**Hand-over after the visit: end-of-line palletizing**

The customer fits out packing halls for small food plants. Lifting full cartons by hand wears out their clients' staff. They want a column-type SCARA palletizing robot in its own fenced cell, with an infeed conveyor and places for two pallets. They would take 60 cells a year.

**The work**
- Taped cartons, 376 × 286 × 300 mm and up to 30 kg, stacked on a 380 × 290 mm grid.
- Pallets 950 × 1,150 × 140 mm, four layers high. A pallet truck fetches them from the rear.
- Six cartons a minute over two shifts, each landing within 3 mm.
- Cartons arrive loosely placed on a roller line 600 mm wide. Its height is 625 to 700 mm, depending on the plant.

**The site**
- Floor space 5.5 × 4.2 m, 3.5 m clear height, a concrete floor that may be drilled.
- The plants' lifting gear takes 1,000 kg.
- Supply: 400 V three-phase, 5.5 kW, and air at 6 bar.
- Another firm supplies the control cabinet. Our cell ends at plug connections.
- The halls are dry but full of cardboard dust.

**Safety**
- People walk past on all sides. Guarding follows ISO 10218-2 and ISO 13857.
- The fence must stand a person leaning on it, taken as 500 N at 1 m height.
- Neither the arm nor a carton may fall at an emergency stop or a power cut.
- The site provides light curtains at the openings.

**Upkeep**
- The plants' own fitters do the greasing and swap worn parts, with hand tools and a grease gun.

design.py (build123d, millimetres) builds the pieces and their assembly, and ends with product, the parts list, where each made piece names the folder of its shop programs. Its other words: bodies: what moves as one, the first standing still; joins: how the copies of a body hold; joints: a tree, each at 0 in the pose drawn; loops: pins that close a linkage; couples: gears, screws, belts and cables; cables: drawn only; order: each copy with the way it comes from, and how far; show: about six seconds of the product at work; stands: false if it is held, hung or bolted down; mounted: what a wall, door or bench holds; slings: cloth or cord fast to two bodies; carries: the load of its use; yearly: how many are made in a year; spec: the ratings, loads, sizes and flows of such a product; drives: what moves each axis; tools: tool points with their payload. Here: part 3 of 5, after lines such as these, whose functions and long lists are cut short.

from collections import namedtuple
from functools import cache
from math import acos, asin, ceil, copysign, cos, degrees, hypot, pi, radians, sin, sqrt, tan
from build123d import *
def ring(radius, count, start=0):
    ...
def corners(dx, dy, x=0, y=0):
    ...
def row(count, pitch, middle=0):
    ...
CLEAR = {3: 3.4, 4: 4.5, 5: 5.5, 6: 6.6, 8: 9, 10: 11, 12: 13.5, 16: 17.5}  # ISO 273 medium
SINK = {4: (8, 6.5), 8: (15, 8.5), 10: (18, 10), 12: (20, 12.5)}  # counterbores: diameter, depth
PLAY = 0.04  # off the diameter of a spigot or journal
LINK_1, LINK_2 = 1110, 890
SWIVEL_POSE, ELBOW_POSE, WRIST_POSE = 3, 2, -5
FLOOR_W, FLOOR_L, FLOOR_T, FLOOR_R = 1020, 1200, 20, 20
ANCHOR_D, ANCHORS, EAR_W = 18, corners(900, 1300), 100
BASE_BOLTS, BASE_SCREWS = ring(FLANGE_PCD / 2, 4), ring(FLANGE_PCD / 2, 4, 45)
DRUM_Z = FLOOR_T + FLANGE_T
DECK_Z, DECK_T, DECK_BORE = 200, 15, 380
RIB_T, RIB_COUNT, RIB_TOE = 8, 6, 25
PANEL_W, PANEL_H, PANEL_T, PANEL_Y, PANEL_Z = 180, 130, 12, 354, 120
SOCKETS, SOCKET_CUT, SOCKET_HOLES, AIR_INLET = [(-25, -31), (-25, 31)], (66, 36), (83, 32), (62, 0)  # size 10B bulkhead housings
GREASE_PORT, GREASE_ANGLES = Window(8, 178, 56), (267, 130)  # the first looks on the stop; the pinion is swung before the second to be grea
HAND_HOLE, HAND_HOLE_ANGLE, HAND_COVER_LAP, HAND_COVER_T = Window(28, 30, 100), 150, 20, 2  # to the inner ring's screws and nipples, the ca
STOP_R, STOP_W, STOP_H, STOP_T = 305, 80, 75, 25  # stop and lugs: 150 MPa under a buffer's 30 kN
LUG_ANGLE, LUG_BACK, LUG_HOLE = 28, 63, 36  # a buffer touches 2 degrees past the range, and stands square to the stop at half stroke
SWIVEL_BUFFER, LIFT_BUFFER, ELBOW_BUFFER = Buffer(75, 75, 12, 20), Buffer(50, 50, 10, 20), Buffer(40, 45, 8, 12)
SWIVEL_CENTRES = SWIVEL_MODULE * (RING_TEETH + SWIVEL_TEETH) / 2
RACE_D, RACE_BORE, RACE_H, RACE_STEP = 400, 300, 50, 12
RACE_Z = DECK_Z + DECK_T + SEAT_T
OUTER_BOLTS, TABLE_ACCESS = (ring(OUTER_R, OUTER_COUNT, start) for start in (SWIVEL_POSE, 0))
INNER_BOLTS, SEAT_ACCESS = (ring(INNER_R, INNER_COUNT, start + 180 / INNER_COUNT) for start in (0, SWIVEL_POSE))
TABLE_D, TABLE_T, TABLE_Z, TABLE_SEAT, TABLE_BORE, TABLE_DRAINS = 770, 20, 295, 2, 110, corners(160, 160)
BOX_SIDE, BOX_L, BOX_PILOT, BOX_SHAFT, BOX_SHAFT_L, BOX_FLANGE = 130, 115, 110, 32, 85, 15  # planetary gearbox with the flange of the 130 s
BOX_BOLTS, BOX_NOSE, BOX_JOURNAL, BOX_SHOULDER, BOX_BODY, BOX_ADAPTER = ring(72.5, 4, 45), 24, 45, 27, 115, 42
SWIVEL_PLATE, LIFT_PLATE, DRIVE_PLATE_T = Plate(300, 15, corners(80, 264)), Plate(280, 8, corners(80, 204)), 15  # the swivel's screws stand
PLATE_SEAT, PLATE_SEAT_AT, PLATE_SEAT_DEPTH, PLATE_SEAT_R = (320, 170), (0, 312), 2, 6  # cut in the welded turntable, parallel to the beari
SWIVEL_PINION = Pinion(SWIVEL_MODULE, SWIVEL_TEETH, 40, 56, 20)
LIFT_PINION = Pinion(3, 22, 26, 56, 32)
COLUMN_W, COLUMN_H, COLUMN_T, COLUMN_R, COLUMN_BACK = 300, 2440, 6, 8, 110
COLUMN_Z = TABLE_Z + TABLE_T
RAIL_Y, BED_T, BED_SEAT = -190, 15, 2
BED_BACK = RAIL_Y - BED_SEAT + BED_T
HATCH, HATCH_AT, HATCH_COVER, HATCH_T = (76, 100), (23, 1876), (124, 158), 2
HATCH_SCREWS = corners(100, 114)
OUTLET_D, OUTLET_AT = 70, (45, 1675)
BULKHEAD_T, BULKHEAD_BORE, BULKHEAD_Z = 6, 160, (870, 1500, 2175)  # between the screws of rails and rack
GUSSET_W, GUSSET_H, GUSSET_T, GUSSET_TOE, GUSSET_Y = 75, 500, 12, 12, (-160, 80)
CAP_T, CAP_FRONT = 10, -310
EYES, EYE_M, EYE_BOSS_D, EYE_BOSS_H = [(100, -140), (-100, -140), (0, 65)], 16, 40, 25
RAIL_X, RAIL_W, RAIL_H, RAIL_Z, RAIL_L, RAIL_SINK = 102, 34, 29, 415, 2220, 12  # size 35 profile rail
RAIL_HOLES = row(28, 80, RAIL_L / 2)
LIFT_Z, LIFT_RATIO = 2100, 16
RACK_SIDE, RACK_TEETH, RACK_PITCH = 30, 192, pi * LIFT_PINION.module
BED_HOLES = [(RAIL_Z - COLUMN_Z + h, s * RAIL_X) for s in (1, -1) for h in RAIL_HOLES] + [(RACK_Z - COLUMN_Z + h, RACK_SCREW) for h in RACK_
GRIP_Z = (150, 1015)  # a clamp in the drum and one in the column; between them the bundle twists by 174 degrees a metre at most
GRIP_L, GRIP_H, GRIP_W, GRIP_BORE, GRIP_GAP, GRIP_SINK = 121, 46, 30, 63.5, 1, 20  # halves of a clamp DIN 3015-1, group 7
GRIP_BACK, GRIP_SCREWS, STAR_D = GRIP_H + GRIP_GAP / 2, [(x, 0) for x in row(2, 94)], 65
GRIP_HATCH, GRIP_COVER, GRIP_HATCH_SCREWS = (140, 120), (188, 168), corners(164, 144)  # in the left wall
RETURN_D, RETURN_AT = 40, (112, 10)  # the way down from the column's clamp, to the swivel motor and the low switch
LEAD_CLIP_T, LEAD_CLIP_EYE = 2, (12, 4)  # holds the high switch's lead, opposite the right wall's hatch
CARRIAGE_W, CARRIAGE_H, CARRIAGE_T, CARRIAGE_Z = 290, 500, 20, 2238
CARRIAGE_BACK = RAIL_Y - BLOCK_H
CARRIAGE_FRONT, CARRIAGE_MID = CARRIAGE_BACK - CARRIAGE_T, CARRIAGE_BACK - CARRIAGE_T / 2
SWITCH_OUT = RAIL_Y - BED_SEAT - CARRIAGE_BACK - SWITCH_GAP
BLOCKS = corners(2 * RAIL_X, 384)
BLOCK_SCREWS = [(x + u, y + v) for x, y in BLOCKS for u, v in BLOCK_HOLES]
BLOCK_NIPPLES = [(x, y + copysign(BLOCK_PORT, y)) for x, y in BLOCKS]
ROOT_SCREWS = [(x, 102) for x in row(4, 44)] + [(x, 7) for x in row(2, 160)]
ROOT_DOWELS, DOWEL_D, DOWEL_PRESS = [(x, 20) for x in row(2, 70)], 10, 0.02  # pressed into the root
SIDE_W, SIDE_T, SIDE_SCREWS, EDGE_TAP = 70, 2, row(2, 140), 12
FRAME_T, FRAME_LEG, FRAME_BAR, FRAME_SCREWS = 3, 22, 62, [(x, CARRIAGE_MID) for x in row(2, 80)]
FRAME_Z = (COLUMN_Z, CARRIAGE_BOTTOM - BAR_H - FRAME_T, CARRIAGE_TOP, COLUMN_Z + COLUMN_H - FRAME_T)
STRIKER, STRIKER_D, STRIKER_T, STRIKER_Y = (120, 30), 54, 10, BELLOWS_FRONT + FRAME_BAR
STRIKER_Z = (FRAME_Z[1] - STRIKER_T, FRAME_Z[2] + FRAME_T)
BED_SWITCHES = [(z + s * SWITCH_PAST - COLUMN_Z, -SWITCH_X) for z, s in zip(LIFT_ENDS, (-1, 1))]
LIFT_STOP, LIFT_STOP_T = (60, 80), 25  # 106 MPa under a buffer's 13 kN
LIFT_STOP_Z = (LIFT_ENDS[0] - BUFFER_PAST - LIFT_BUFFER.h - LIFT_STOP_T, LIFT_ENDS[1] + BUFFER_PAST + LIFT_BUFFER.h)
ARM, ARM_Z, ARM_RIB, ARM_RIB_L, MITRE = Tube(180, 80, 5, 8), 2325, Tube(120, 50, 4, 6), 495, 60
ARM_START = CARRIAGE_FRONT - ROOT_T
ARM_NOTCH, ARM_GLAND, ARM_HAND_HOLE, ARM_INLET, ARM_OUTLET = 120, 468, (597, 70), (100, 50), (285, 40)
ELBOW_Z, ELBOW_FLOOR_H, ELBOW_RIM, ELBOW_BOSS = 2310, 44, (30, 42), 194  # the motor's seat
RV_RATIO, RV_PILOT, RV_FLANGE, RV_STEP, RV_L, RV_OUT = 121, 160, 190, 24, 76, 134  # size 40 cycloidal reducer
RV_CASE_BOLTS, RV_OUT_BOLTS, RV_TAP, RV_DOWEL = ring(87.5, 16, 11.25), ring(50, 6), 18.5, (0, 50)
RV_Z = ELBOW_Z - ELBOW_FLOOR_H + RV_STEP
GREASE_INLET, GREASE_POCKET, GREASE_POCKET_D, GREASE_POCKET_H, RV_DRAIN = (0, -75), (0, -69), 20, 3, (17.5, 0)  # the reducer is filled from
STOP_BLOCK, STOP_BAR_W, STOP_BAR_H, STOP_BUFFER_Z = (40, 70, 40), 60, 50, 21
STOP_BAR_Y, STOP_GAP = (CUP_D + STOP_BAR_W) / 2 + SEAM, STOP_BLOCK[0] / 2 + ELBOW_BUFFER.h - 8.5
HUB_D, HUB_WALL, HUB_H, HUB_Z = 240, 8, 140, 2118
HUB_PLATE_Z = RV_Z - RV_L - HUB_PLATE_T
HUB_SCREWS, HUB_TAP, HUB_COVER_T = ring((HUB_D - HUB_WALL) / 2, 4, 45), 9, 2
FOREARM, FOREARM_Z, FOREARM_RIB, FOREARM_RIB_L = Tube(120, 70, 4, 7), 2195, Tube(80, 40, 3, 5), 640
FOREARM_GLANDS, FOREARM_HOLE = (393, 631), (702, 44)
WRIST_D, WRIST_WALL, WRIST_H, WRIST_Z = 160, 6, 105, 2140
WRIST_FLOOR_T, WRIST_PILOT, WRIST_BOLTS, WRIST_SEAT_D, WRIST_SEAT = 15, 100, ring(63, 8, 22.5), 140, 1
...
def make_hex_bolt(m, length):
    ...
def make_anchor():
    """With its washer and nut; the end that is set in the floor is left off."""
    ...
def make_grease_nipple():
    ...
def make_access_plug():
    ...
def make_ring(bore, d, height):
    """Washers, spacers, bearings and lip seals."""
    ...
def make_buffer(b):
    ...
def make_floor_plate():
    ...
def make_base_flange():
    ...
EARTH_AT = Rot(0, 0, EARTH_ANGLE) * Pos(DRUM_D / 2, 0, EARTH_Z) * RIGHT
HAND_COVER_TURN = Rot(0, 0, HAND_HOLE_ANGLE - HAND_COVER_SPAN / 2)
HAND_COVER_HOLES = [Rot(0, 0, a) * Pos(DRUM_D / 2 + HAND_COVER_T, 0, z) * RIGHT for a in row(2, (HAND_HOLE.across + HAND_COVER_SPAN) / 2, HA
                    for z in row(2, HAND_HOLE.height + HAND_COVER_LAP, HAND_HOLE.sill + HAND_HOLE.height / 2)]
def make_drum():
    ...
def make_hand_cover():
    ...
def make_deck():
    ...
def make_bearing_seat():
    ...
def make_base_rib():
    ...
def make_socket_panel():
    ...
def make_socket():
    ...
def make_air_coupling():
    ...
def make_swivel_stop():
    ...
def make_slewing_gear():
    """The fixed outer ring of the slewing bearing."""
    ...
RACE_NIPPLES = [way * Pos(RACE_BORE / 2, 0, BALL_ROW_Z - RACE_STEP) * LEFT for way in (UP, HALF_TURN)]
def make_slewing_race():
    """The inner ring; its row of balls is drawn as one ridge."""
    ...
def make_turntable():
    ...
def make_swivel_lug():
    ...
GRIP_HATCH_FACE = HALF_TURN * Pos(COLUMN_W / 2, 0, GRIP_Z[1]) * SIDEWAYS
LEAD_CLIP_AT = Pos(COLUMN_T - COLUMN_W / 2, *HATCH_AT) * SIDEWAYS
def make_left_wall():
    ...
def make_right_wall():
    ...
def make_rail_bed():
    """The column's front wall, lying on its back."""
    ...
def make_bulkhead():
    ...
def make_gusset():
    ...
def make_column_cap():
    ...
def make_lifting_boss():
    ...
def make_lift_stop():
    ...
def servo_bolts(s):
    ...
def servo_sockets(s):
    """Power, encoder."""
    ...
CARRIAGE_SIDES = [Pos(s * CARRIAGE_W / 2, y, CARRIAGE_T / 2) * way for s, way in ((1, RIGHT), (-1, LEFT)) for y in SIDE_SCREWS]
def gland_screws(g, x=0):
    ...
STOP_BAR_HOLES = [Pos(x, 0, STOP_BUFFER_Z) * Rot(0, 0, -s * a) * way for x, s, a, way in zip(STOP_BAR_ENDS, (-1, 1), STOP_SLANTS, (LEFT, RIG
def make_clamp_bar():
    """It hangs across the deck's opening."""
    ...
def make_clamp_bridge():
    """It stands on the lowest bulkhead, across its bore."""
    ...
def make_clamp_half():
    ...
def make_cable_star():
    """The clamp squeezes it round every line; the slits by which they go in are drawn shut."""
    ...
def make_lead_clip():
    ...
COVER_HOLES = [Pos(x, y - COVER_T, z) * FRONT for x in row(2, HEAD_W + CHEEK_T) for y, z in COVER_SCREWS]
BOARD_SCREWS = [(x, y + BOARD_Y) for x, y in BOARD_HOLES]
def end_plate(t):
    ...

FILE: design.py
@cache
def make_end_gasket():
    return end_plate(GASKET_T)


def make_manifold_gasket():
    with BuildPart() as p:
        block(MANIFOLD_L, MANIFOLD_W, 0, GASKET_T, r=3)
        holes(at(PORTS), PORT_D)
        holes(at(PROBES), PROBE_WAY)
        holes(at(MANIFOLD_SCREWS), CLEAR[6])
    return p.part


def make_lid():
    with BuildPart() as p:
        block(TRAY_L, TRAY_W, 0, LID_T, r=TRAY_R)
        holes(at(PORTS), PORT_D)
        holes(at(MANIFOLD_SCREWS), CLEAR[6])
        holes(at(PROBES), PROBE_D)
        holes(at(TRAY_SCREWS), 4)
    return p.part


def make_tray_gasket():
    with BuildPart() as p:
        block(TRAY_L, TRAY_W, 0, GASKET_T, r=TRAY_R)
        block(TRAY_L - 2 * TRAY_RIM, TRAY_W - 2 * TRAY_RIM, 0, GASKET_T, Mode.SUBTRACT, r=TRAY_R + 1)
        holes(at(TRAY_SCREWS), CLEAR[4])
    return p.part


def make_tray():
    with BuildPart() as p:
        block(TRAY_L, TRAY_W, 0, TRAY_T, r=TRAY_R)
        block(TRAY_L - 2 * TRAY_RIM, TRAY_W - 2 * TRAY_RIM, TRAY_T - TRAY_DEPTH, TRAY_T, Mode.SUBTRACT, r=TRAY_R + 1)
        holes(at(CELLS), 6)
        holes(at(PROBES), PROBE_D)
        holes(at(PROBES, TRAY_T - TRAY_DEPTH), SLEEVE_D, SLEEVE_SEAT)
        counterbored(at(TRAY_SCREWS, 0, DOWN), 4)
    return p.part


@cache
def make_check_valve():
    """It shuts when its cell is uncovered; its ball is left off."""
    with BuildPart() as p:
        disc(6, -6, 0)
        hexagon(8, 0, 6)
        holes([UP], 3)
    return p.part


@cache
def make_vacuum_switch():
    with BuildPart() as p:
        disc(5, -4, 0)
        hexagon(10, 0, 6)
        disc(9.5, 6, PROBE_SWITCH_H)
        holes([Pos(0, 0, -4) * DOWN], 2, 8)
    return p.part


def make_foam_pad():
    """At 0.4 bar of vacuum its cells hold 1720 N. The controller keeps the tool under 6 m/s2, where 30 kg at a friction of 0.5 need 660 N."""
    with BuildPart() as p:
        block(TRAY_L - 2, TRAY_W - 2, 0, FOAM_T, r=TRAY_R)
        block(*CELL, 0, FOAM_T, Mode.SUBTRACT, CELLS, r=CELL_R)
    return p.part


def make_ejector_gasket():
    with BuildPart() as p:
        block(*EJECTOR_FOOT, 0, GASKET_T, r=3)
        holes(at([(0, 0)]), INLET_D)
        holes(at([(x, 0) for x, _ in EJECTOR_SCREWS]), CLEAR[4])
    return p.part


def make_ejector():
    l, w, h = EJECTOR
    inlet = AIR_Z - EJECTOR_Z
    with BuildPart() as p:
        block(*EJECTOR_FOOT, 0, 5, r=3)
        block(l, w, 5, h, r=3)
        block(11, 24, h, h + 28, places=[(BOARD_PLUGS[plug][0], 0) for plug in VALVE_PLUGS])  # its two valves
        holes(at([(x, 0) for x, _ in EJECTOR_SCREWS]), CLEAR[4])
        holes([DOWN], INLET_D, inlet - 12)
        holes([Pos(0, -w / 2, inlet) * FRONT], 13, 12)  # G1/4
    return p.part


def make_air_elbow():
    length = AIR_REACH + GALLERY_Y - EJECTOR[1] / 2
    with BuildPart() as p:
        disc(13, -9, 0)
        disc(16, 0, length + 9)
        with Locations(Pos(0, 0, length) * FRONT):
            Cylinder(8.5, 28, align=ON)
        holes([Pos(0, -28, length) * FRONT], 10, 30)
        disc(7, -9, length, Mode.SUBTRACT)
    return p.part


def make_head_board():
    with BuildPart() as p:
        block(BOARD_L, BOARD_W, 0, BOARD_T)
        holes(at(BOARD_HOLES), 3.2)
    return p.part


# ---------------------------------------------------------------- fence: tubes lie along X
def sawn_tube(section, length):
    with BuildPart() as p:
        tube(section, 0, length)
    return p.part


def in_wall(section, levels, *ways):
    """Places on a tube's walls, at each level."""
    return [Pos(x, 0) * facing * Pos(0, 0, section.w / 2) for facing in ways for x in levels]


POST_HOLES, GATE_POST_HOLES = in_wall(POST, FRONT_LEVELS, FRONT, BACK) + in_wall(POST, SIDE_LEVELS, UP, DOWN), in_wall(POST, ALL_LEVELS, FRONT, BACK)


def fence_post(places):
    with BuildPart() as p:
        tube(POST, FOOT_T, POST_H)
        holes(places, POST_RIVET.d, POST.wall)
    return p.part


@cache
def make_post():
    return fence_post(POST_HOLES)


@cache
def make_gate_post():
    return fence_post(GATE_POST_HOLES)


@cache
def make_rivet_nut(rivet, wall):
    m, d, length, head, thread_l = rivet
    with BuildPart() as p:
        turned([(m + 0.4, head), (d + 4, head), (d + 4, 0), (d, 0), (d, -wall), (d + 2.5, -wall), (d + 2.5, -wall - 1.2), (d, -wall - 1.2), (d, -length), (m, -length), (m, thread_l - length), (m + 0.4, thread_l - length)])
    return p.part


@cache
def make_post_foot():
    with BuildPart() as p:
        with BuildSketch():
            for x, y in FOOT_HOLES[:2]:
                SlotCenterPoint((0, 0), (x, y), FOOT_LOBE)
            Rectangle(POST.w + 14, POST.w + 40)
        extrude(amount=FOOT_T)
        holes(at(FOOT_HOLES), FOOT_HOLE_D)
        holes(at([(0, 0)]), FOOT_HOLE_D)  # drain
    return p.part


def fence_stile(bottom, levels):
    """Its screws bear on the wall that lies against the clip, and go in through the other."""
    with BuildPart() as p:
        tube(STILE, bottom, PANEL_TOP)
        holes(in_wall(STILE, levels, BACK), CLEAR[6], STILE.wall)
        holes(in_wall(STILE, levels, FRONT), KEY_HOLE, STILE.wall)
    return p.part


@cache
def make_stile():
    return fence_stile(PANEL_BOTTOM, ALL_LEVELS)


@cache
def make_gate_stile():
    return fence_stile(GATE_BOTTOM, GATE_LEVELS)


def rail_length(bay):
    return bay - 2 * STILE_IN - 2 * STILE.w


def fence_rail(bay):
    return sawn_tube(STILE, rail_length(bay))


@cache
def make_narrow_rail():
    return fence_rail(NARROW)


@cache
def make_wide_rail():
    return fence_rail(WIDE)


@cache
def make_side_rail():
    return fence_rail(SIDE)


@cache
def make_gate_rail():
    return fence_rail(GATE)


@cache
def make_mesh(bay):
    """Welded wire mesh; its wires are drawn square and in one plane."""
    w, h = bay - 2 * STILE_IN - 2 * MESH_EDGE, PANEL_TOP - (GATE_BOTTOM if bay == GATE else PANEL_BOTTOM) - 2 * MESH_EDGE
    nx, nz = ceil((w - WIRE) / MESH_X), round(h / MESH_Z)
    dx, dz = (w - WIRE) / nx, (h - WIRE - 1) / nz
    gaps = [Wire.make_polygon(corners(dx - WIRE, dz - WIRE - 1, x, z)[::-1]) for x in row(nx, dx) for z in row(nz, dz)]
    with BuildPart() as p:
        add(Solid.extrude(Face(Wire.make_polygon(corners(w, h)), gaps), (0, 0, WIRE)))
    return p.part


@cache
def make_clip():
    with BuildPart() as p:
        folded(CLIP_PATH, CLIP_T, CLIP_R, Plane.XY.offset(-CLIP_H / 2), CLIP_H)
        holes([RIGHT], CLEAR[6])
    return p.part


# ---------------------------------------------------------------- conveyor: channel, guide and guard stand on the channel's inner face, x = 0
@cache
def make_channel():
    with BuildPart() as p:
        folded(CHANNEL_PATH, CHANNEL_T, CHANNEL_R, Plane.XZ.offset(-CONVEYOR_L / 2), CONVEYOR_L)
        holes([Pos(0, y, ROLLER_Z) * RIGHT for y in ROLLERS], CLEAR[8])
        holes([Pos(0, s * y, z) * RIGHT for y, z in END_BOLTS for s in (1, -1)], CLEAR[6])
        holes([Pos(0, y, CASE_SCREW_Z) * RIGHT for y in CASE_SCREWS], CLEAR[6])
        holes(at([(LEG_OUT, y) for middle in (STAND_Y, -STAND_Y) for y in row(2, STAND_L, middle)]), CLEAR[8])  # the upper ones let the key in
        holes(at([(TOP_SCREW_X, y) for y in TOP_SCREWS], CHANNEL_TOP), CLEAR[6], CHANNEL_T)
    return p.part


def trim(path):
    folded(path, TRIM_T, TRIM_R, Plane.XZ.offset(-CONVEYOR_L / 2), CONVEYOR_L)
    holes(at([(TOP_SCREW_X, y) for y in TOP_SCREWS], CHANNEL_TOP + TRIM_T), CLEAR[6], TRIM_T)

def make_guide():
    """The carton's side datum: nothing stands proud of its face."""
    with BuildPart() as p:
        trim(GUIDE_PATH)
        holes([Pos(0, -y, SENSOR_Z) * RIGHT for y in SENSOR_Y], SENSOR_WINDOW)
    return p.part


def make_chain_guard():
    """Its skirt is slotted, to drop over the rollers' necks."""
    with BuildPart() as p:
        trim(GUARD_PATH)
        with BuildSketch(Plane.YZ.offset(GUARD_X)):
            with Locations(*[(y, ROLLER_Z - GUARD_SLOT) for y in ROLLERS]):
                SlotCenterToCenter(2 * GUARD_SLOT, GUARD_SLOT, rotation=90)
        extrude(amount=TRIM_T, both=True, mode=Mode.SUBTRACT)
    return p.part


def make_case_band():
    with BuildPart() as p:
        folded(CASE_PATH, TRIM_T, TRIM_R, Plane.YZ.offset(CASE_X), CASE_W)
    return p.part


def case_wall(bottom, *top):
    """It covers the band's edge, with its dip round the drive chain."""
    end, (y, z) = CONVEYOR_L / 2, [v - TRIM_T / 2 for v in CASE_DIP]
    prism([(-end, bottom), (y - (bottom - z) / tan(radians(CASE_SLOPE)), bottom), (y, z), (end, z), *top, (-end, top[-1][1])], TRIM_T)


def make_case_inner_wall():
    with BuildPart() as p:
        case_wall(CASE_FLOOR - TRIM_T / 2, (CONVEYOR_L / 2, ROLLER_Z - GUARD_SLOT / 2))
        block(60, 60 + 2 * TAKE_UP, 0, TRIM_T, Mode.SUBTRACT, [(DRIVE_Y, DRIVE_Z - TAKE_UP / 2)], r=20)  # the sprocket goes through it, and the gearmotor's face covers it
    return p.part


def make_case_outer_wall():
    y, z = END_BOLTS[0]
    with BuildPart() as p:
        case_wall(CASE_SCREW_Z - 11, (CONVEYOR_L / 2, z - 12), (y - 15, z - 12), (y - 15, CASE_FLOOR + TRIM_T / 2))
        holes(at([(y, CASE_SCREW_Z) for y in CASE_SCREWS]), CLEAR[6])
    return p.part


@cache
def make_sensor_bracket():
    with BuildPart() as p:
        folded(SENSOR_PATH, TRIM_T, TRIM_R, Plane.XZ.offset(-SENSOR_BRACKET_W / 2), SENSOR_BRACKET_W)
        holes([Pos(0, 0, SENSOR_Z) * RIGHT], SENSOR_D + 0.5)
    return p.part


@cache
def make_carton_sensor():
    with BuildPart() as p:
        disc(SENSOR_D, -TRIM_T - 5, SENSOR_L)
        disc(12, SENSOR_L, SENSOR_L + 12)  # M12 socket
        hexagon(24, 0, 4)
    return p.part


@cache
def make_sensor_nut():
    with BuildPart() as p:
        hexagon(24, 0, 4)
        holes(at([(0, 0)]), SENSOR_D)
    return p.part


def make_end_stop():
    with BuildPart() as p:
        folded(END_PATH, END_T, END_R, Plane.XY.offset(END_Z), END_WING_H)
        block(END_W, END_T, END_Z, END_Z + END_H, places=[(0, END_Y)])
        fillet(p.edges().filter_by(Axis.Y).group_by(Axis.Z)[-2].sort_by(lambda e: abs(e.center().X))[:2], END_CORNER)
        holes([Pos(0, y, z) * RIGHT for y, z in END_BOLTS], CLEAR[6])
    return p.part


PUSHER_HOLES = [Pos(PUSHER_X, PUSHER_Y + y, PUSHER_Z + z) * LEFT for y, z in YOKE_SCREWS]
PUSHER_BRACKET_HOLES = at([(CYLINDER_X + x, y) for x, y in CYLINDER_SCREWS], PUSHER_BRACKET_Z - PUSHER_BRACKET_T / 2, DOWN)
YOKE_HOLES = [Pos(-YOKE_GAP - YOKE_T, y, z) * LEFT for y, z in YOKE_SCREWS]
VALVE_X = CYLINDER[0] - VALVE[0] / 2 - 10


def make_pusher_plate():
    with BuildPart() as p:
        folded(PUSHER_PATH, PUSHER_T, PUSHER_T, Plane.XY.offset(PUSHER_Z - PUSHER_H / 2), PUSHER_H)
        with Locations(*PUSHER_HOLES):
            CounterSinkHole(CLEAR[5] / 2, 2.24 * 5 / 2, 2 * PUSHER_T, 90)
    return p.part


def make_pusher_bracket():
    with BuildPart() as p:
        folded(PUSHER_BRACKET_PATH, PUSHER_BRACKET_T, PUSHER_BRACKET_R, Plane.XZ.offset(-PUSHER_BRACKET_W / 2), PUSHER_BRACKET_W)
        holes(PUSHER_BRACKET_HOLES, CLEAR[6])
    return p.part


def rod(d, x0, x1, y=0, mode=Mode.ADD):
    """A round along X."""
    with Locations(Pos(x0, y) * RIGHT):
        Cylinder(d / 2, x1 - x0, align=ON, mode=mode)


def make_pusher_cylinder():
    """Along X from its front face; the airways from the valve are left off."""
    (l, w, h), top = CYLINDER, CYLINDER[2] / 2 + VALVE[2]
    with BuildPart() as p:
        block(l, w, -h / 2, h / 2, places=[(l / 2, 0)], r=2)
        block(*VALVE[:2], h / 2, top, places=[(VALVE_X, 0)], r=3)
        disc(12, top, top + 12, places=[(VALVE_X, 0)])  # push-in inlet for tube 6
        holes([Pos(VALVE_X, 0, top + 12)], 6, 12)
        rod(12, 0, 15, mode=Mode.SUBTRACT)
        rod(CYLINDER_BORE, 15, 30 + PUSHER_STROKE, mode=Mode.SUBTRACT)
        for y in GUIDE_RODS:
            rod(16, 0, l, y, Mode.SUBTRACT)
        holes(at(CYLINDER_SCREWS, -h / 2, DOWN), 6, 12)
    return p.part


def make_pusher_yoke():
    """With its piston and two guide rods."""
    l, w, h = CYLINDER
    with BuildPart() as p:
        block(YOKE_T, w - 2, 2 - h / 2, h / 2 - 2, places=[(-YOKE_GAP - YOKE_T / 2, 0)])
        rod(12 - PLAY, -YOKE_GAP, 15 + PUSHER_STROKE)
        rod(CYLINDER_BORE - PLAY, 15 + PUSHER_STROKE, 30 + PUSHER_STROKE)
        for y in GUIDE_RODS:
            rod(16 - PLAY, -YOKE_GAP, l - 2, y)
        holes(YOKE_HOLES, 5, YOKE_T)
    return p.part


LEG_TAPS = in_wall(LEG, [z - LEG_Z for z in LEG_BOLT_Z], UP)
BRACE_HOLE, BEAM_HOLE = Pos(BRACE_L / 2, 0, BRACE.h / 2), Pos(BEAM_L / 2, 0, -BRACE.h / 2) * DOWN


@cache
def make_leg():
    with BuildPart() as p:
        tube(LEG, 0, LEG_L)
        holes(LEG_TAPS, 8, LEG.wall)
    return p.part


@cache
def make_leg_slide():
    return sawn_tube(SLIDE, SLIDE_L)


@cache
def make_cross_brace():
    with BuildPart() as p:
        tube(BRACE, 0, BRACE_L)
        holes([BRACE_HOLE], BRACE_VENT, BRACE.wall)
    return p.part


TIE_HOLES = in_wall(BRACE, [BRACE_L / 2 + x for x in TIE_BOLTS], FRONT)


def make_tie_brace():
    with BuildPart() as p:
        add(make_cross_brace())
        holes(TIE_HOLES, TIE_RIVET.d, BRACE.wall)
    return p.part


@cache
def make_stringer():
    return sawn_tube(BRACE, STRINGER_L)


def make_motor_beam():
    with BuildPart() as p:
        tube(BRACE, 0, BEAM_L)
        holes([BEAM_HOLE], BRACE_VENT, BRACE.wall)
    return p.part


@cache
def make_shelf_web():
    with BuildPart() as p:
        block(WEB_L, BRACE.h - 2 * BRACE.r, 0, MOTOR_PLATE_T, places=[(WEB_L / 2, 0)])
    return p.part


def leg_plate(section, m):
    with BuildPart() as p:
        block(section.w, section.h, 0, LEG_PLATE_T, r=section.r)
        holes(at([(0, 0)]), m)
    return p.part


@cache
def make_leg_top():
    return leg_plate(SLIDE, 8)


@cache
def make_leg_bottom():
    return leg_plate(LEG, 16)


HOUSING_SCREWS = [(HOUSING_AT[0] + x, HOUSING_AT[1] + z) for x, z in HOUSING_HOLES]
DUMP_SCREWS = [(DUMP_AT[0] + x, DUMP_AT[1] - z) for x, z in DUMP_HOLES]
DUMP_OUTLET = Pos(0, -DUMP[1] / 2 - 12, DUMP[2] / 2) * FRONT
HOUSING_ENTRIES = [Pos(s * HOUSING_L / 2, 0, HOUSING_ENTRY) * way for s, way in ((1, RIGHT), (-1, LEFT))]
TERMINAL_ENTRY = Pos(TERMINAL_BOX[0], 30, TERMINAL_BOX[1]) * BACK


def make_motor_shelf():
    """It hangs upright on the motor beam, so the drive chain keeps its centres at every height of the bed."""
    with BuildPart() as p:
        prism(MOTOR_PLATE, MOTOR_PLATE_T)
        with BuildSketch():
            with Locations(*[(x, DRIVE_Z + z + 1 - TAKE_UP / 2) for x, z in DRIVE_SCREWS]):
                SlotCenterToCenter(TAKE_UP + 2, 7, rotation=90)
        extrude(amount=MOTOR_PLATE_T, mode=Mode.SUBTRACT)
        holes(at(HOUSING_SCREWS + DUMP_SCREWS), 5)
    return p.part


def make_exhaust_valve():
    """Its two spools and its airways are left off."""
    w, l, h = DUMP
    with BuildPart() as p:
        block(w, l, 0, h, r=3)
        block(*DUMP_COIL[:2], h, h + DUMP_COIL[2], places=[(x, DUMP_COIL[1] / 2 - l / 2 + 2) for x in row(2, DUMP_COIL[0] + 2)], r=2)
        with Locations(DUMP_OUTLET):
            Cylinder(6, 12, align=UNDER)  # push-in outlet for tube 6
        with Locations(Pos(0, l / 2, h / 2) * BACK):
            Cylinder(9, 25, align=ON)  # silencer
        holes([DUMP_OUTLET], 6, 12)
        holes(at([DUMP_INLET], h), 13, 12)  # G1/4
        holes(at(DUMP_HOLES), CLEAR[5])
    return p.part


def make_conveyor_socket():
    """A closed housing: the insert's terminals lie inside it, and the leads come in by two glands."""
    with BuildPart() as p:
        block(93, 52, 0, 4, r=4)
        block(HOUSING_L, 43, 4, 54, r=4)
        block(65, 35, 4, 34, Mode.SUBTRACT, r=2)
        block(65, 35, 42, 54, Mode.SUBTRACT, r=2)
        block(HOUSING_L - 2 * LEAD_REACH, 27, 12, 34)
        holes(HOUSING_ENTRIES, 20, 6)
        holes(at(HOUSING_HOLES), CLEAR[5])
    return p.part


@cache
def make_cable_gland():
    with BuildPart() as p:
        turned([(0, -6), (20, -6), (20, 4), (22, 4), (22, CABLE_GLAND_L - 5), (16, CABLE_GLAND_L), (0, CABLE_GLAND_L)])
        hexagon(24, 0, 4)
        holes([UP], 13)
    return p.part


@cache
def make_levelling_foot():
    with BuildPart() as p:
        turned([(0, 0), (100, 0), (100, 6), (40, 16), (24, 16), (24, 28), (16, 28), (16, 150), (0, 150)])
        holes(at(ring(38, 2, 200)), 9)
    return p.part


def sprocket(x):
    """The rim of one row of teeth, drawn as a groove."""
    return [(2 * SPROCKET_R + d, x + z) for d, z in ((8, -7), (8, -4), (0, -4), (0, 4), (8, 4), (8, 7))]


ROLLER_RACES = (30 - CONVEYOR_W / 2, ROLLER_END - 8)


@cache
def make_roller():
    """Tube and double sprocket, along Z."""
    end, bore, (z0, z1), (inner, outer) = 12 - CONVEYOR_W / 2, AXLE_D + 0.1, ROLLER_RACES, map(sprocket, SPROCKET_ROWS)
    with BuildPart() as p:
        turned([(bore, end), (ROLLER_D, end), (ROLLER_D, ROLLER_END), (ROLLER_NECK, ROLLER_END), (ROLLER_NECK, inner[0][1]), *inner, (ROLLER_NECK, inner[-1][1]), (ROLLER_NECK, outer[0][1]), *outer,
                (bore, outer[-1][1]), (bore, z1), (ROLLER_D - 3, z1), (ROLLER_D - 3, z0), (bore, z0)])
    return p.part


@cache
def make_roller_axle():
    """Tapped at both ends; its two bearings are drawn as collars."""
    w, (z0, z1) = CONVEYOR_W / 2, ROLLER_RACES
    with BuildPart() as p:
        disc(AXLE_D, -w, w)
        disc(ROLLER_D - 3.1, z0 + 0.1, z0 + 11)
        disc(ROLLER_D - 3.1, z1 - 11, z1 - 0.1)
        holes([Pos(0, 0, w), Pos(0, 0, -w) * DOWN], 8, 16)
    return p.part


def make_drive_sprocket():
    """With the gearmotor's output shaft, along Z."""
    x, rim = GEARMOTOR_X, sprocket(SPROCKET_ROWS[0])
    with BuildPart() as p:
        turned([(0, x + 8), (40, x + 8), (40, x + 20), (18, x + 20), (18, rim[0][1]), *rim, (0, rim[-1][1])])
    return p.part


def make_gearmotor():
    """Its foot lies on z = 0, and its shaft along X."""
    x, axis = GEARMOTOR_X, GEARMOTOR_AXIS
    with BuildPart() as p:
        block(100, 150, 0, GEARMOTOR_FOOT, places=[(x, 0)], r=5)
        block(100, 96, GEARMOTOR_FOOT, 2 * axis, places=[(x, 0)], r=8)
        block(60, 60, 2 * axis - 20, TERMINAL_BOX[1] + 19, places=[(TERMINAL_BOX[0], 0)], r=4)
        with Locations(Pos(x, 0, axis) * LEFT):
            Cylinder(45, 230, align=ON)
        holes([Pos(x + 50, 0, axis) * RIGHT], 18.1, 35)
        holes([Pos(x + 14, 0, axis) * RIGHT], 40.1, 6.1)  # seat of the output bearing
        holes(at(DRIVE_SCREWS), 6)
        holes([TERMINAL_ENTRY], 20, 8)
    return p.part


@cache
def make_roller_chain(centres):
    """A loop with half a turn on each of two sprockets, the first at the origin; it is drawn as a band."""
    with BuildPart() as p:
        with BuildSketch():
            with Locations((centres / 2, 0)):
                SlotCenterToCenter(centres, 2 * (SPROCKET_R + ROLLER_CHAIN_H))
                SlotCenterToCenter(centres, 2 * SPROCKET_R, mode=Mode.SUBTRACT)
        extrude(amount=3.9, both=True)
    return p.part


@cache
def make_pallet():
    w, l, h = PALLET
    feet = [(x, y) for x in row(3, (w - 120) / 2) for y in row(3, (l - 170) / 2)]
    with BuildPart() as p:
        block(w, l, h - 35, h, r=25)
        block(w - 20, l - 20, h - 35, h - 6, Mode.SUBTRACT, r=15)
        block(120, 170, 0, h - 6, places=feet, r=25)
        block(108, 158, 6, h - 6, Mode.SUBTRACT, feet, r=19)
    return p.part


@cache
def make_carton():
    l, w, h = CARTON
    with BuildPart() as p:
        block(l - CARTON_GAP, w - CARTON_GAP, 0, h, r=4)
        block(l - CARTON_GAP - 8, w - CARTON_GAP - 8, 4, h - 4, Mode.SUBTRACT)
        block(l, 3, h - 2, h, Mode.SUBTRACT)  # where the flaps meet
    return p.part


# ---------------------------------------------------------------- where the pieces stand
ALONG = Plane((0, 0, 0), x_dir=(0, 0, 1), z_dir=(0, -1, 0)).location  # a long piece set upright, its top to the front
COLUMN = Rot(0, 0, SWIVEL_POSE)
ELBOW = COLUMN * Pos(0, -LINK_1)
LINK = ELBOW * Rot(0, 0, ELBOW_POSE)
WRIST = LINK * Pos(0, -LINK_2)
HAND = WRIST * Rot(0, 0, WRIST_POSE)
SOCKET_PANEL = Pos(0, PANEL_Y, PANEL_Z) * BACK
BED = COLUMN * Pos(0, BED_BACK, COLUMN_Z) * ALONG
HATCH_FACE = COLUMN * Pos(COLUMN_W / 2, *HATCH_AT) * SIDEWAYS
CARRIAGE = COLUMN * Pos(0, CARRIAGE_BACK, CARRIAGE_Z) * FRONT
ARM_AT = COLUMN * Pos(0, ARM_START, ARM_Z) * OUTWARD
FOREARM_AT = LINK * Pos(0, 0, FOREARM_Z) * OUTWARD
BOOM_FOOT = COLUMN * Pos(ARM.w / 2, CHAIN_Y, ARM_Z) * SIDEWAYS
DRIVE_PLATES = [COLUMN * Pos(0, SWIVEL_CENTRES, COLUMN_Z - PLATE_SEAT_DEPTH) * Rot(0, 0, 90), COLUMN * Pos(0, CARRIAGE_FRONT, LIFT_Z) * FRONT * OUTWARD]
SWIVEL_BOX, LIFT_BOX = (plate * Pos(0, 0, DRIVE_PLATE_T) for plate in DRIVE_PLATES)
PLATE_HOLES = [place * h for place, plate in zip(DRIVE_PLATES, (SWIVEL_PLATE, LIFT_PLATE)) for h in at(plate.screws, DRIVE_PLATE_T)]
GRIPS = [Pos(0, 0, GRIP_Z[0]) * Rot(0, 0, HAND_HOLE_ANGLE + 180), COLUMN * Pos(0, 0, GRIP_Z[1])]  # each has its plate toward +X, and its screws toward the hand hole or hatch
LUGS = [COLUMN * Rot(0, 0, s * LUG_ANGLE) * Pos(s * LUG_BACK, STOP_R, TABLE_Z - STOP_H) * way * SIDEWAYS for s, way in ((1, UP), (-1, HALF_TURN))]
STOP_BAR = ELBOW * Pos(0, STOP_BAR_Y, ARM_Z - ARM.h / 2 - STOP_BAR_H)
SWIVEL_SHAFT = SWIVEL_BOX * HALF_TURN
SWIVEL_PINION_AT = SWIVEL_SHAFT * Pos(0, 0, -BOX_SHOULDER - SWIVEL_PINION.face - SWIVEL_PINION.hub_l)
LIFT_PINION_AT = LIFT_BOX * Pos(0, 0, -BOX_SHOULDER - LIFT_PINION.face - LIFT_PINION.hub_l)
BIG_SERVOS = [box * Pos(0, 0, BOX_L) for box in (SWIVEL_BOX, LIFT_BOX)]
ELBOW_SERVO = ELBOW * Pos(0, 0, ELBOW_Z) * Rot(0, 0, 90)
WRIST_SERVO = WRIST * Pos(0, 0, WRIST_Z + WRIST_BOX_H) * Rot(0, 0, 90)
LARGE_PLATES = [ARM_AT * Pos(ARM_GLAND, 0, ARM.h / 2), FOREARM_AT * Pos(FOREARM_GLANDS[0], 0, FOREARM.h / 2)]
SMALL_PLATE = FOREARM_AT * Pos(FOREARM_GLANDS[1], 0, FOREARM.h / 2)
TONGUE = HAND * Pos(0, -TONGUE_GLAND, HEAD_TOP - HEAD_T)
END_FACES = [HAND * way * Pos(MANIFOLD_L / 2, 0, MANIFOLD_Z + MANIFOLD_BAR / 2) * SIDEWAYS for way in (UP, HALF_TURN)]
GROMMETS = {"Column": (OUTLET_D, COLUMN_T, COLUMN * Pos(COLUMN_W / 2, *OUTLET_AT) * RIGHT),  # hole, wall, place
            "Arm": (ARM_OUTLET[1], ARM.wall, ARM_AT * Pos(ARM_OUTLET[0], -ARM.w / 2) * FRONT),
            "Forearm": (FOREARM_HOLE[1], FOREARM.wall, FOREARM_AT * Pos(FOREARM_HOLE[0], 0, FOREARM.h / 2)),
            "Head": (LEAD_HOLE, COVER_T, HAND * Pos(0, -HEAD_L / 2 - COVER_T, LEAD_Z) * FRONT)}
INNER_GROMMETS = {"Turntable": (TABLE_BORE, TABLE_T, COLUMN * Pos(0, 0, TABLE_Z) * DOWN), "Return": (RETURN_D, BULKHEAD_T, COLUMN * Pos(*RETURN_AT, BULKHEAD_Z[0]) * DOWN)}
CONVEYOR = Pos(*CONVEYOR_AT)
CHANNELS = [CONVEYOR * way * Pos(CONVEYOR_W / 2, 0) for way in (UP, HALF_TURN)]  # right, left
SENSORS = [CHANNELS[1] * Pos(SENSOR_X + TRIM_T / 2, -y, SENSOR_Z) * RIGHT for y in SENSOR_Y]
DRIVE_SHAFT = CONVEYOR * Pos(0, DRIVE_Y, DRIVE_Z) * RIGHT
DRIVE_CHAIN = CONVEYOR * Plane((SPROCKET_ROWS[0], DRIVE_Y, DRIVE_Z), x_dir=(0, ROLLERS[-1] - DRIVE_Y, ROLLER_Z - DRIVE_Z), z_dir=(1, 0, 0)).location
GEARMOTOR_AT = CONVEYOR * Pos(0, MOTOR_PLATE_Y, DRIVE_Z) * BACK
HOUSING = CONVEYOR * Pos(HOUSING_AT[0], MOTOR_PLATE_Y, HOUSING_AT[1]) * BACK
DUMP_VALVE = CONVEYOR * Pos(DUMP_AT[0], MOTOR_PLATE_Y, DUMP_AT[1]) * BACK
TIE_BRACE, *BRACES = (CONVEYOR * Pos(-BRACE_L / 2, y, z) for _, y in LEGS[2::-2] for z in BRACE_Z)  # the near end's first
PUSHER = CONVEYOR * Pos(CYLINDER_X, PUSHER_Y, PUSHER_Z)
PUSHER_BRACKET = CONVEYOR * Pos(0, PUSHER_Y)
LEG_PLACES = [CONVEYOR * Pos(x, y, LEG_Z) * (HALF_TURN if y > 0 else UP) * ALONG for x, y in LEGS]  # their bolts face the conveyor's ends
SOCKET_FACES = [SOCKET_PANEL * place for place in at(SOCKETS, PANEL_T)]


def on(frame, places):
    return [frame * place for place in places]


def chain_angles(lift=0):
    """How far each link is turned from hanging straight down."""
    return [180 * min(max((k + 0.5 - CHAIN_FIXED + lift / 2 / CHAIN_PITCH) / CHAIN_BEND, 0), 1) for k in range(CHAIN_LINKS)]


def chain_folds(lift=0):
    angles = chain_angles(lift)
    return [a - b for a, b in zip([0, *angles], angles)]


CHAIN = [COLUMN * Pos(CHAIN_X, CHAIN_BACK, CHAIN_Z)]
for fold in chain_folds()[1:]:
    CHAIN.append(CHAIN[-1] * Pos(0, 0, -CHAIN_PITCH) * Rot(fold, 0, 0))
CHAIN_ANCHOR, CHAIN_END = CHAIN[0], COLUMN * Pos(CHAIN_X, CHAIN_Y, CHAIN_TOP)

FENCE_RIGHT, FENCE_BACK = FENCE_LEFT + sum(FRONT_BAYS), FENCE_FRONT + sum(SIDE_BAYS)
RUNS = [(Pos(FENCE_LEFT, FENCE_FRONT), FRONT_BAYS, FRONT_LEVELS),  # each runs along its own X, with the outside toward -Y
        (Pos(FENCE_RIGHT, FENCE_FRONT) * Rot(0, 0, 90), SIDE_BAYS, SIDE_LEVELS),
        (Pos(FENCE_LEFT, FENCE_BACK) * OUTWARD, SIDE_BAYS[::-1], SIDE_LEVELS)]
BAY_NAMES = {NARROW: "Narrow", WIDE: "Wide", SIDE: "Side", GATE: "Gate"}
MANY = {}  # the places of each piece that has several copies


def another(name, place):
    MANY.setdefault(name, []).append(place)
    return f"{name}-{len(MANY[name])}"


POSTS, RIVETS, PANELS, FENCE_BOLTS = {}, [], [], []
for start, bays, levels in RUNS:
    facing, bolts = Location((0, 0, 0), start.orientation), []
    FENCE_BOLTS.append((facing, bolts))
    for k, (before, after) in enumerate(zip([None, *bays], [*bays, None])):
        post = start * Pos(sum(bays[:k]), 0)
        stand = round(post.position.X), round(post.position.Y)
        if stand not in POSTS:
            POSTS[stand] = another("Post foot", post), another("Gate post" if GATE in (before, after) else "Post", Pos(post.position) * ALONG)
        for z in ALL_LEVELS if GATE in (before, after) else levels:
            behind, ahead = (STILE_IN + STILE.wall * bool(bay and (bay != GATE or z > GATE_BOTTOM)) for bay in (before, after))
            bolts.append((another("Clip", post * Pos(0, 0, z)), another("Fence screw", post * Pos(-behind, 0, z) * LEFT), another("Fence screw", post * Pos(ahead, 0, z) * RIGHT)))
            RIVETS += [(another("Rivet nut", post * Pos(0, 0, z) * side * Pos(0, 0, POST.w / 2)), POSTS[stand][1]) for side in (LEFT, RIGHT)]
        if after:
            bottom, kind = GATE_BOTTOM if after == GATE else PANEL_BOTTOM, BAY_NAMES[after]
            upright = ALONG if levels is FRONT_LEVELS else Pos(0, 0, PANEL_BOTTOM + PANEL_TOP) * DOWN * ALONG
            heights = row(2 if after == GATE else 3, (PANEL_TOP - bottom - STILE.w) / (1 if after == GATE else 2), (PANEL_TOP + bottom) / 2)
            PANELS.append(([another("Gate stile" if after == GATE else "Stile", post * Pos(x, 0) * turn * upright)
                            for x, turn in ((STILE_IN + STILE.w / 2, UP), (after - STILE_IN - STILE.w / 2, HALF_TURN))],
                           [another(f"{kind} rail", post * Pos(STILE_IN + STILE.w, 0, z) * FRONT) for z in heights],
                           another(f"{kind} mesh", post * Pos(after / 2, -STILE.h / 2, (PANEL_TOP + bottom) / 2) * FRONT), facing))

CARTON_L, CARTON_W, CARTON_H = CARTON
INTERLOCKED = [Pos(x, CARTON_W / 2 + y) * OUTWARD for y in row(2, CARTON_L) for x in row(3, CARTON_W)] + [Pos(x, -CARTON_L) for x in row(2, 3 * CARTON_W - CARTON_L)]
IN_COLUMNS = [Pos(x, y) for y in row(3, CARTON_W, -45) for x in row(2, CARTON_L, 25)]
STACKS = [[INTERLOCKED, on(HALF_TURN, INTERLOCKED), INTERLOCKED], [IN_COLUMNS] * 3]
LAYERS = [[[another("Carton", Pos(*pallet, PALLET[2] + k * CARTON_H) * place) for place in layer] for k, layer in enumerate(stack)] for pallet, stack in zip(PALLETS, STACKS)]

MANY |= {
    "Anchor": at(ANCHORS, FLOOR_T),
    "Fence anchor": [foot * h for foot in MANY["Post foot"] for h in at(FOOT_HOLES, FOOT_T)],
    "Base rib": [Rot(0, 0, 360 * k / RIB_COUNT) * Pos(0, RIB_T / 2, DRUM_Z) * FRONT for k in range(RIB_COUNT)],
    "Base washer": at(BASE_BOLTS, DRUM_Z),
    "Base bolt": at(BASE_BOLTS, DRUM_Z + 3),
    "Base screw": at(BASE_SCREWS, DRUM_Z - SINK[12][1]),
    "Socket": SOCKET_FACES,
    "Socket screw": [face * h for face in SOCKET_FACES for h in at(corners(*SOCKET_HOLES), 4)],
    "Hand cover screw": on(Pos(0, 0, DRUM_Z) * HAND_COVER_TURN, HAND_COVER_HOLES),
    "Grease port plug": [Rot(0, 0, angle) * Pos(0, 0, DRUM_Z) for angle in GREASE_ANGLES],
    "Swivel buffer": [lug * Pos(0, LUG_HOLE) * DOWN for lug in LUGS],
    "Buffer": on(COLUMN, [Pos(0, STRIKER_Y, LIFT_STOP_Z[0] + LIFT_STOP_T), Pos(0, STRIKER_Y, LIFT_STOP_Z[1]) * DOWN]),
    "Gear ring screw": at(OUTER_BOLTS, RACE_Z + RACE_H - SINK[12][1]),
    "Access plug": on(COLUMN, at(TABLE_ACCESS, COLUMN_Z) + at(EYES, COLUMN_Z + COLUMN_H + CAP_T)),
    "Lifting boss": on(COLUMN, at(EYES, COLUMN_Z + COLUMN_H - EYE_BOSS_H)),
    "Clamp half": [grip * way * SIDEWAYS for grip in GRIPS for way in (UP, HALF_TURN)],
    "Clamp screw": [grip * HALF_TURN * SIDEWAYS * h for grip in GRIPS for h in at(GRIP_SCREWS, GRIP_BACK - GRIP_SINK)],
    "Cable star": [Pos(0, 0, GRIP_Z[0]), GRIPS[1]],
    "Bulkhead trim": [COLUMN * Pos(0, 0, z + BULKHEAD_T) for z in BULKHEAD_Z],
    "Grease nipple": [*on(COLUMN * Pos(0, 0, RACE_Z + RACE_STEP), RACE_NIPPLES), *on(CARRIAGE, at(BLOCK_NIPPLES, CARRIAGE_T)), ELBOW * Pos(*GREASE_INLET, ELBOW_Z)],
    "Race screw": on(COLUMN, at(INNER_BOLTS, RACE_Z + RACE_STEP + SINK[10][1], DOWN)),
    "Swivel lug": LUGS,
    "Bulkhead": [COLUMN * Pos(0, 0, z) for z in BULKHEAD_Z],
    "Gusset": [COLUMN * Pos(s * COLUMN_W / 2, y + s * GUSSET_T / 2, COLUMN_Z) * way * FRONT for s, way in ((1, UP), (-1, HALF_TURN)) for y in GUSSET_Y],
    "Lift stop": [COLUMN * Pos(0, 0, z) for z in LIFT_STOP_Z],

    "Hatch screw": on(HATCH_FACE, at(HATCH_SCREWS, HATCH_T)) + on(COLUMN * GRIP_HATCH_FACE, at(GRIP_HATCH_SCREWS, HATCH_T)),
    "Rail": [COLUMN * Pos(x, RAIL_Y, RAIL_Z) * ALONG for x in (RAIL_X, -RAIL_X)],
    "Rail screw": on(BED, at(BED_HOLES[:2 * len(RAIL_HOLES)], BED_T - BED_SEAT + RAIL_H - RAIL_SINK)),
    "Rack screw": on(BED, at(BED_HOLES[2 * len(RAIL_HOLES):], BED_T - BED_SEAT + RACK_SIDE - 8)),
    "Overtravel switch": on(BED, at(BED_SWITCHES, BED_T + SWITCH_OUT)),
    "Guide block": [COLUMN * Pos(x, RAIL_Y, CARRIAGE_Z + z) * ALONG for x, z in BLOCKS],
    "Block screw": on(CARRIAGE, at(BLOCK_SCREWS, CARRIAGE_T - SINK[8][1])),
    "Gearbox housing": [SWIVEL_BOX, LIFT_BOX],
    "Gearbox output": [SWIVEL_SHAFT, LIFT_BOX],
    "Gearbox sun": [SWIVEL_BOX, LIFT_BOX],
    "Key": [SWIVEL_SHAFT, LIFT_BOX],
    "Gearbox screw": [plate * h for plate in DRIVE_PLATES for h in at(BOX_BOLTS, SINK[8][1], DOWN)],
    "Drive plate washer": PLATE_HOLES,
    "Drive plate screw": [h * Pos(0, 0, 2) for h in PLATE_HOLES],
    **{f"Servo {part}": BIG_SERVOS for part in ("housing", "stator", "rotor", "brake", "encoder")},
    "Servo front bearing": [servo * Pos(0, 0, 2) for servo in BIG_SERVOS],
    "Servo rear bearing": [servo * Pos(0, 0, SERVO_2000.stator) for servo in BIG_SERVOS],
    "Motor screw": [servo * h for servo in (*BIG_SERVOS, ELBOW_SERVO) for h in at(servo_bolts(SERVO_2000), SERVO_2000.flange)],
    "Motor plug": [servo * socket * way for servo, way in zip(BIG_SERVOS, (UP, OUTWARD)) for socket in servo_sockets(SERVO_2000)],
    "Elbow plug": on(ELBOW_SERVO, servo_sockets(SERVO_1000)),
    "Wrist plug": on(WRIST_SERVO, servo_sockets(SERVO_400)),
    "Root dowel": on(CARRIAGE, at(ROOT_DOWELS, 4)),
    "Root screw": on(CARRIAGE, at(ROOT_SCREWS, SINK[12][1], DOWN)),
    "Side cover": [COLUMN * Pos(x, CARRIAGE_MID, CARRIAGE_Z) * SIDEWAYS for x in (CARRIAGE_W / 2, -CARRIAGE_W / 2 - SIDE_T)],
    "Side cover screw": [CARRIAGE * h * Pos(0, 0, SIDE_T) for h in CARRIAGE_SIDES],
    "Bellows frame": [COLUMN * Pos(0, 0, z) for z in FRAME_Z],
    "Frame screw": on(COLUMN, at(FRAME_SCREWS, FRAME_Z[0] + FRAME_T) + at(FRAME_SCREWS, FRAME_Z[3], DOWN)),
    "Striker": [COLUMN * Pos(0, 0, z) for z in STRIKER_Z],
    "Bar screw": on(COLUMN, at(FRAME_SCREWS, STRIKER_Z[0], DOWN)),
    "Striker screw": on(COLUMN, at(FRAME_SCREWS, STRIKER_Z[1] + STRIKER_T)),
    "Elbow buffer": on(STOP_BAR, STOP_BAR_HOLES),
    "Reducer screw": on(ELBOW, at(RV_CASE_BOLTS, RV_Z - 2 * RV_STEP, DOWN)),
    "Hub screw": on(LINK, at(RV_OUT_BOLTS, HUB_PLATE_Z, DOWN)),
    "Hub cover screw": on(LINK, at(HUB_SCREWS, HUB_Z - HUB_COVER_T, DOWN)),
    "Wrist screw": on(WRIST, at(WRIST_BOLTS, WRIST_Z - WRIST_FLANGE_T, DOWN)),
    "Wrist motor screw": on(WRIST_SERVO, at(servo_bolts(SERVO_400), SERVO_400.flange)),
    "Boom screw": on(BOOM_FOOT, at(BOOM_SCREWS, BOOM_FLANGE_T)),
    "Chain link": CHAIN,
    "Chain screw": [end * Pos(x, -CHAIN_FACE - t, z) * FRONT for end, t in ((CHAIN_ANCHOR, BRACKET_T), (CHAIN_END, HANGER_T)) for x, z in CHAIN_SCREWS],
    "Large gland plate": LARGE_PLATES,
    "Large gland": [plate * Pos(0, 0, GLAND_PLATE_T) for plate in LARGE_PLATES],
    "Large gland nut": [plate * DOWN for plate in LARGE_PLATES],
    "Gland screw": [plate * h for plate, g in zip((*LARGE_PLATES, SMALL_PLATE), (LARGE_GLAND, LARGE_GLAND, SMALL_GLAND)) for h in at(gland_screws(g), GLAND_PLATE_T)],
    "Tool screw": on(HAND, at(TOOL_BOLTS, HEAD_TOP - HEAD_T, DOWN)),
    "Cheek": [HAND * Pos(x, 0) * SIDEWAYS for x in (HEAD_W / 2, -HEAD_W / 2 - CHEEK_T)],
    "Cheek rib": [HAND * way * Pos(HEAD_W / 2 + CHEEK_T, CHEEK_RIB_T / 2, CHEEK_BOTTOM) * FRONT for way in (UP, HALF_TURN)],
    "Cheek screw": [HAND * Pos(s * (HEAD_W / 2 + CHEEK_T), y, z) * way for y, z in CHEEK_HOLES for s, way in ((1, RIGHT), (-1, LEFT))],
    "Cover screw": [HAND * way * h for way in (UP, HALF_TURN) for h in COVER_HOLES],
    "End gasket": END_FACES,
    "End cap": [face * Pos(0, 0, GASKET_T) for face in END_FACES],
    "End cap screw": [face * Pos(y, 0, GASKET_T + END_CAP_T) for face in END_FACES for y in END_SCREWS],
    "Lid screw": on(HAND, at(MANIFOLD_SCREWS, LID_Z, DOWN)),
    "Tray screw": on(HAND, at(TRAY_SCREWS, FOAM_Z + FOAM_T + SINK[4][1], DOWN)),
    "Check valve": on(HAND, at(CELLS, FOAM_Z + FOAM_T + TRAY_T - TRAY_DEPTH)),
    "Probe sleeve": on(HAND, at(PROBES, FOAM_Z + FOAM_T + TRAY_T - TRAY_DEPTH - SLEEVE_SEAT)),
    "Vacuum switch": on(HAND, at(PROBES, MANIFOLD_TOP)),
    "Ejector screw": on(HAND, at(EJECTOR_SCREWS, EJECTOR_Z + 5)),
    "Board spacer": on(HAND, at(BOARD_SCREWS, MANIFOLD_TOP)),
    "Board screw": on(HAND, at(BOARD_SCREWS, MANIFOLD_TOP + SPACER_H + BOARD_T)),
    "Leg": LEG_PLACES,
    "Leg slide": on(CONVEYOR, at(SLIDES, SLIDE_Z, ALONG)),
    "Leg bolt": [leg * h * Pos(0, 0, LEG_BOLT_L - LEG.wall - 2 * SLIDE_PLAY) for leg in LEG_PLACES for h in LEG_TAPS],
    "Leg top": on(CONVEYOR, at(SLIDES, SLIDE_Z + SLIDE_L)),
    "Leg bottom": on(CONVEYOR, at(LEGS, LEG_Z - LEG_PLATE_T)),
    "Levelling foot": on(CONVEYOR, at(LEGS)),
    "Foot nut": on(CONVEYOR, at(LEGS, LEG_Z - LEG_PLATE_T, DOWN)),
    "Leg screw": on(CONVEYOR, at(SLIDES, CHANNEL_Z + CHANNEL_T)),
    "Cross brace": BRACES,
    "Tie nut": on(TIE_BRACE, TIE_HOLES),
    "Tie bolt": [TIE_BRACE * h * Pos(0, 0, TIE_RIVET.head) for h in TIE_HOLES],
    "Shelf web": [CONVEYOR * Pos(x - MOTOR_PLATE_T / 2, BEAM_Y + BRACE.w / 2, STRINGER_Z) * SIDEWAYS for x in WEB_X],
    "Valve screw": on(DUMP_VALVE, at(DUMP_HOLES, DUMP[2])),
    "Stringer": [CONVEYOR * Pos(x, STAND_Y + STRINGER_L / 2, STRINGER_Z) * OUTWARD for x in (STRINGER_X, -STRINGER_X)],
    "Gearmotor washer": on(GEARMOTOR_AT, at(DRIVE_SCREWS, -MOTOR_PLATE_T, DOWN)),
    "Gearmotor screw": on(GEARMOTOR_AT, at(DRIVE_SCREWS, -MOTOR_PLATE_T - 1.6, DOWN)),
    "Housing screw": on(HOUSING, at(HOUSING_HOLES, 4)),
    "Cable gland": [*on(HOUSING, HOUSING_ENTRIES), GEARMOTOR_AT * TERMINAL_ENTRY],
    "Channel": CHANNELS,
    **dict.fromkeys(("Roller", "Roller axle"), [CONVEYOR * Pos(0, y, ROLLER_Z) * RIGHT for y in ROLLERS]),
    "Roller screw": [channel * Pos(CHANNEL_T, y, ROLLER_Z) * RIGHT for channel in CHANNELS for y in ROLLERS],
    "Roller chain": [CONVEYOR * Pos(SPROCKET_ROWS[k % 2], y, ROLLER_Z) * SIDEWAYS for k, y in enumerate(ROLLERS[:-1])],  # from each roller to the next, in turn on the two rows
    "Case screw": [CHANNELS[0] * Pos(-TRIM_T, y, CASE_SCREW_Z) * LEFT for y in CASE_SCREWS],
    "Case nut": [CHANNELS[0] * Pos(CHANNEL_T, y, CASE_SCREW_Z) * RIGHT for y in CASE_SCREWS],
    "Sensor bracket": [CHANNELS[1] * Pos(0, -y) for y in SENSOR_Y],
    "Carton sensor": SENSORS,
    "Sensor plug": [sensor * Pos(0, 0, SENSOR_L) for sensor in SENSORS],
    "Sensor nut": [sensor * Pos(0, 0, -TRIM_T) * DOWN for sensor in SENSORS],
    "Cylinder screw": on(PUSHER_BRACKET, PUSHER_BRACKET_HOLES),
    "Pusher screw": on(CONVEYOR, PUSHER_HOLES),
    "Trim screw": [channel * Pos(TOP_SCREW_X, y, CHANNEL_TOP + TRIM_T) for channel in CHANNELS for y in TOP_SCREWS],
    "Trim nut": [channel * Pos(TOP_SCREW_X, y, CHANNEL_TOP - CHANNEL_T) * DOWN for channel in CHANNELS for y in TOP_SCREWS],
    "End stop screw": [channel * Pos(CHANNEL_T + END_T, s * y, z) * RIGHT for channel, s in zip(CHANNELS, (1, -1)) for y, z in END_BOLTS],
    "End stop nut": [channel * Pos(0, s * y, z) * LEFT for channel, s in zip(CHANNELS, (1, -1)) for y, z in END_BOLTS],
    "Pallet": at(PALLETS),
}

if __name__ == "__main__":
    assembly = Compound(children=[
        Pos(0, 0, 0) * make_floor_plate(),  # Floor plate-1
        *[place * make_anchor() for place in MANY["Anchor"]],  # Anchor
        Pos(0, 0, FLOOR_T) * make_base_flange(),  # Base flange-1
        Pos(0, 0, DRUM_Z) * make_drum(),  # Drum-1
        Pos(0, 0, DECK_Z) * make_deck(),  # Deck-1
        Pos(0, 0, DECK_Z + DECK_T) * make_bearing_seat(),  # Bearing seat-1
        *[place * make_base_rib() for place in MANY["Base rib"]],  # Base rib
        SOCKET_PANEL * make_socket_panel(),  # Socket panel-1
        Pos(-STOP_T / 2, -STOP_R, DECK_Z + DECK_T) * SIDEWAYS * make_swivel_stop(),  # Swivel stop-1
        GRIPS[0] * Pos(GRIP_BACK, 0) * SIDEWAYS * make_clamp_bar(),  # Clamp bar-1
        *[place * make_socket() for place in MANY["Socket"]],  # Socket
        *[place * make_cap_screw(4, 12) for place in MANY["Socket screw"]],  # Socket screw
        SOCKET_PANEL * Pos(*AIR_INLET, PANEL_T) * make_air_coupling(),  # Air coupling-1
        Pos(0, 0, DRUM_Z) * EARTH_AT * make_button_screw(6, 10),  # Earth screw-1
        Pos(0, 0, DRUM_Z) * HAND_COVER_TURN * make_hand_cover(),  # Hand cover-1
        *[place * make_button_screw(5, 8) for place in MANY["Hand cover screw"]],  # Hand cover screw
        *[place * make_buffer(SWIVEL_BUFFER) for place in MANY["Swivel buffer"]],  # Swivel buffer
        *[place * make_buffer(LIFT_BUFFER) for place in MANY["Buffer"]],  # Buffer
        *[place * make_ring(17, 30, 3) for place in MANY["Base washer"]],  # Base washer
        *[place * make_hex_bolt(16, 40) for place in MANY["Base bolt"]],  # Base bolt
        *[place * make_cap_screw(12, 25) for place in MANY["Base screw"]],  # Base screw
        Pos(0, 0, RACE_Z) * make_slewing_gear(),  # Slewing gear-1
        COLUMN * Pos(0, 0, RACE_Z + RACE_STEP) * make_slewing_race(),  # Slewing race-1
        *[place * make_cap_screw(12, 55) for place in MANY["Gear ring screw"]],  # Gear ring screw
        *[place * make_cap_screw(10, 50) for place in MANY["Race screw"]],  # Race screw
        *[place * make_grease_nipple() for place in MANY["Grease nipple"]],  # Grease nipple
        COLUMN * Pos(0, 0, TABLE_Z) * make_turntable(),  # Turntable-1
        *[place * make_access_plug() for place in MANY["Access plug"]],  # Access plug
        *[place * make_swivel_lug() for place in MANY["Swivel lug"]],  # Swivel lug
        COLUMN * Pos(0, 0, COLUMN_Z) * make_left_wall(),  # Left wall-1
        COLUMN * Pos(0, 0, COLUMN_Z) * make_right_wall(),  # Right wall-1
        BED * make_rail_bed(),  # Rail bed-1
        *[place * make_bulkhead() for place in MANY["Bulkhead"]],  # Bulkhead
        *[place * make_gusset() for place in MANY["Gusset"]],  # Gusset
        COLUMN * Pos(0, 0, COLUMN_Z + COLUMN_H) * make_column_cap(),  # Column cap-1
        *[place * make_lifting_boss() for place in MANY["Lifting boss"]],  # Lifting boss
        *[place * make_lift_stop() for place in MANY["Lift stop"]],  # Lift stop
        GRIPS[1] * Pos(GRIP_BACK, 0) * SIDEWAYS * make_clamp_bridge(),  # Clamp bridge-1
        *[place * make_clamp_half() for place in MANY["Clamp half"]],  # Clamp half
        *[place * make_cable_star() for place in MANY["Cable star"]],  # Cable star
        *[place * make_cap_screw(6, 80) for place in MANY["Clamp screw"]],  # Clamp screw
        COLUMN * LEAD_CLIP_AT * make_lead_clip(),  # Lead clip-1
        COLUMN * LEAD_CLIP_AT * Pos(0, 0, LEAD_CLIP_T) * make_button_screw(5, 8),  # Lead clip screw-1
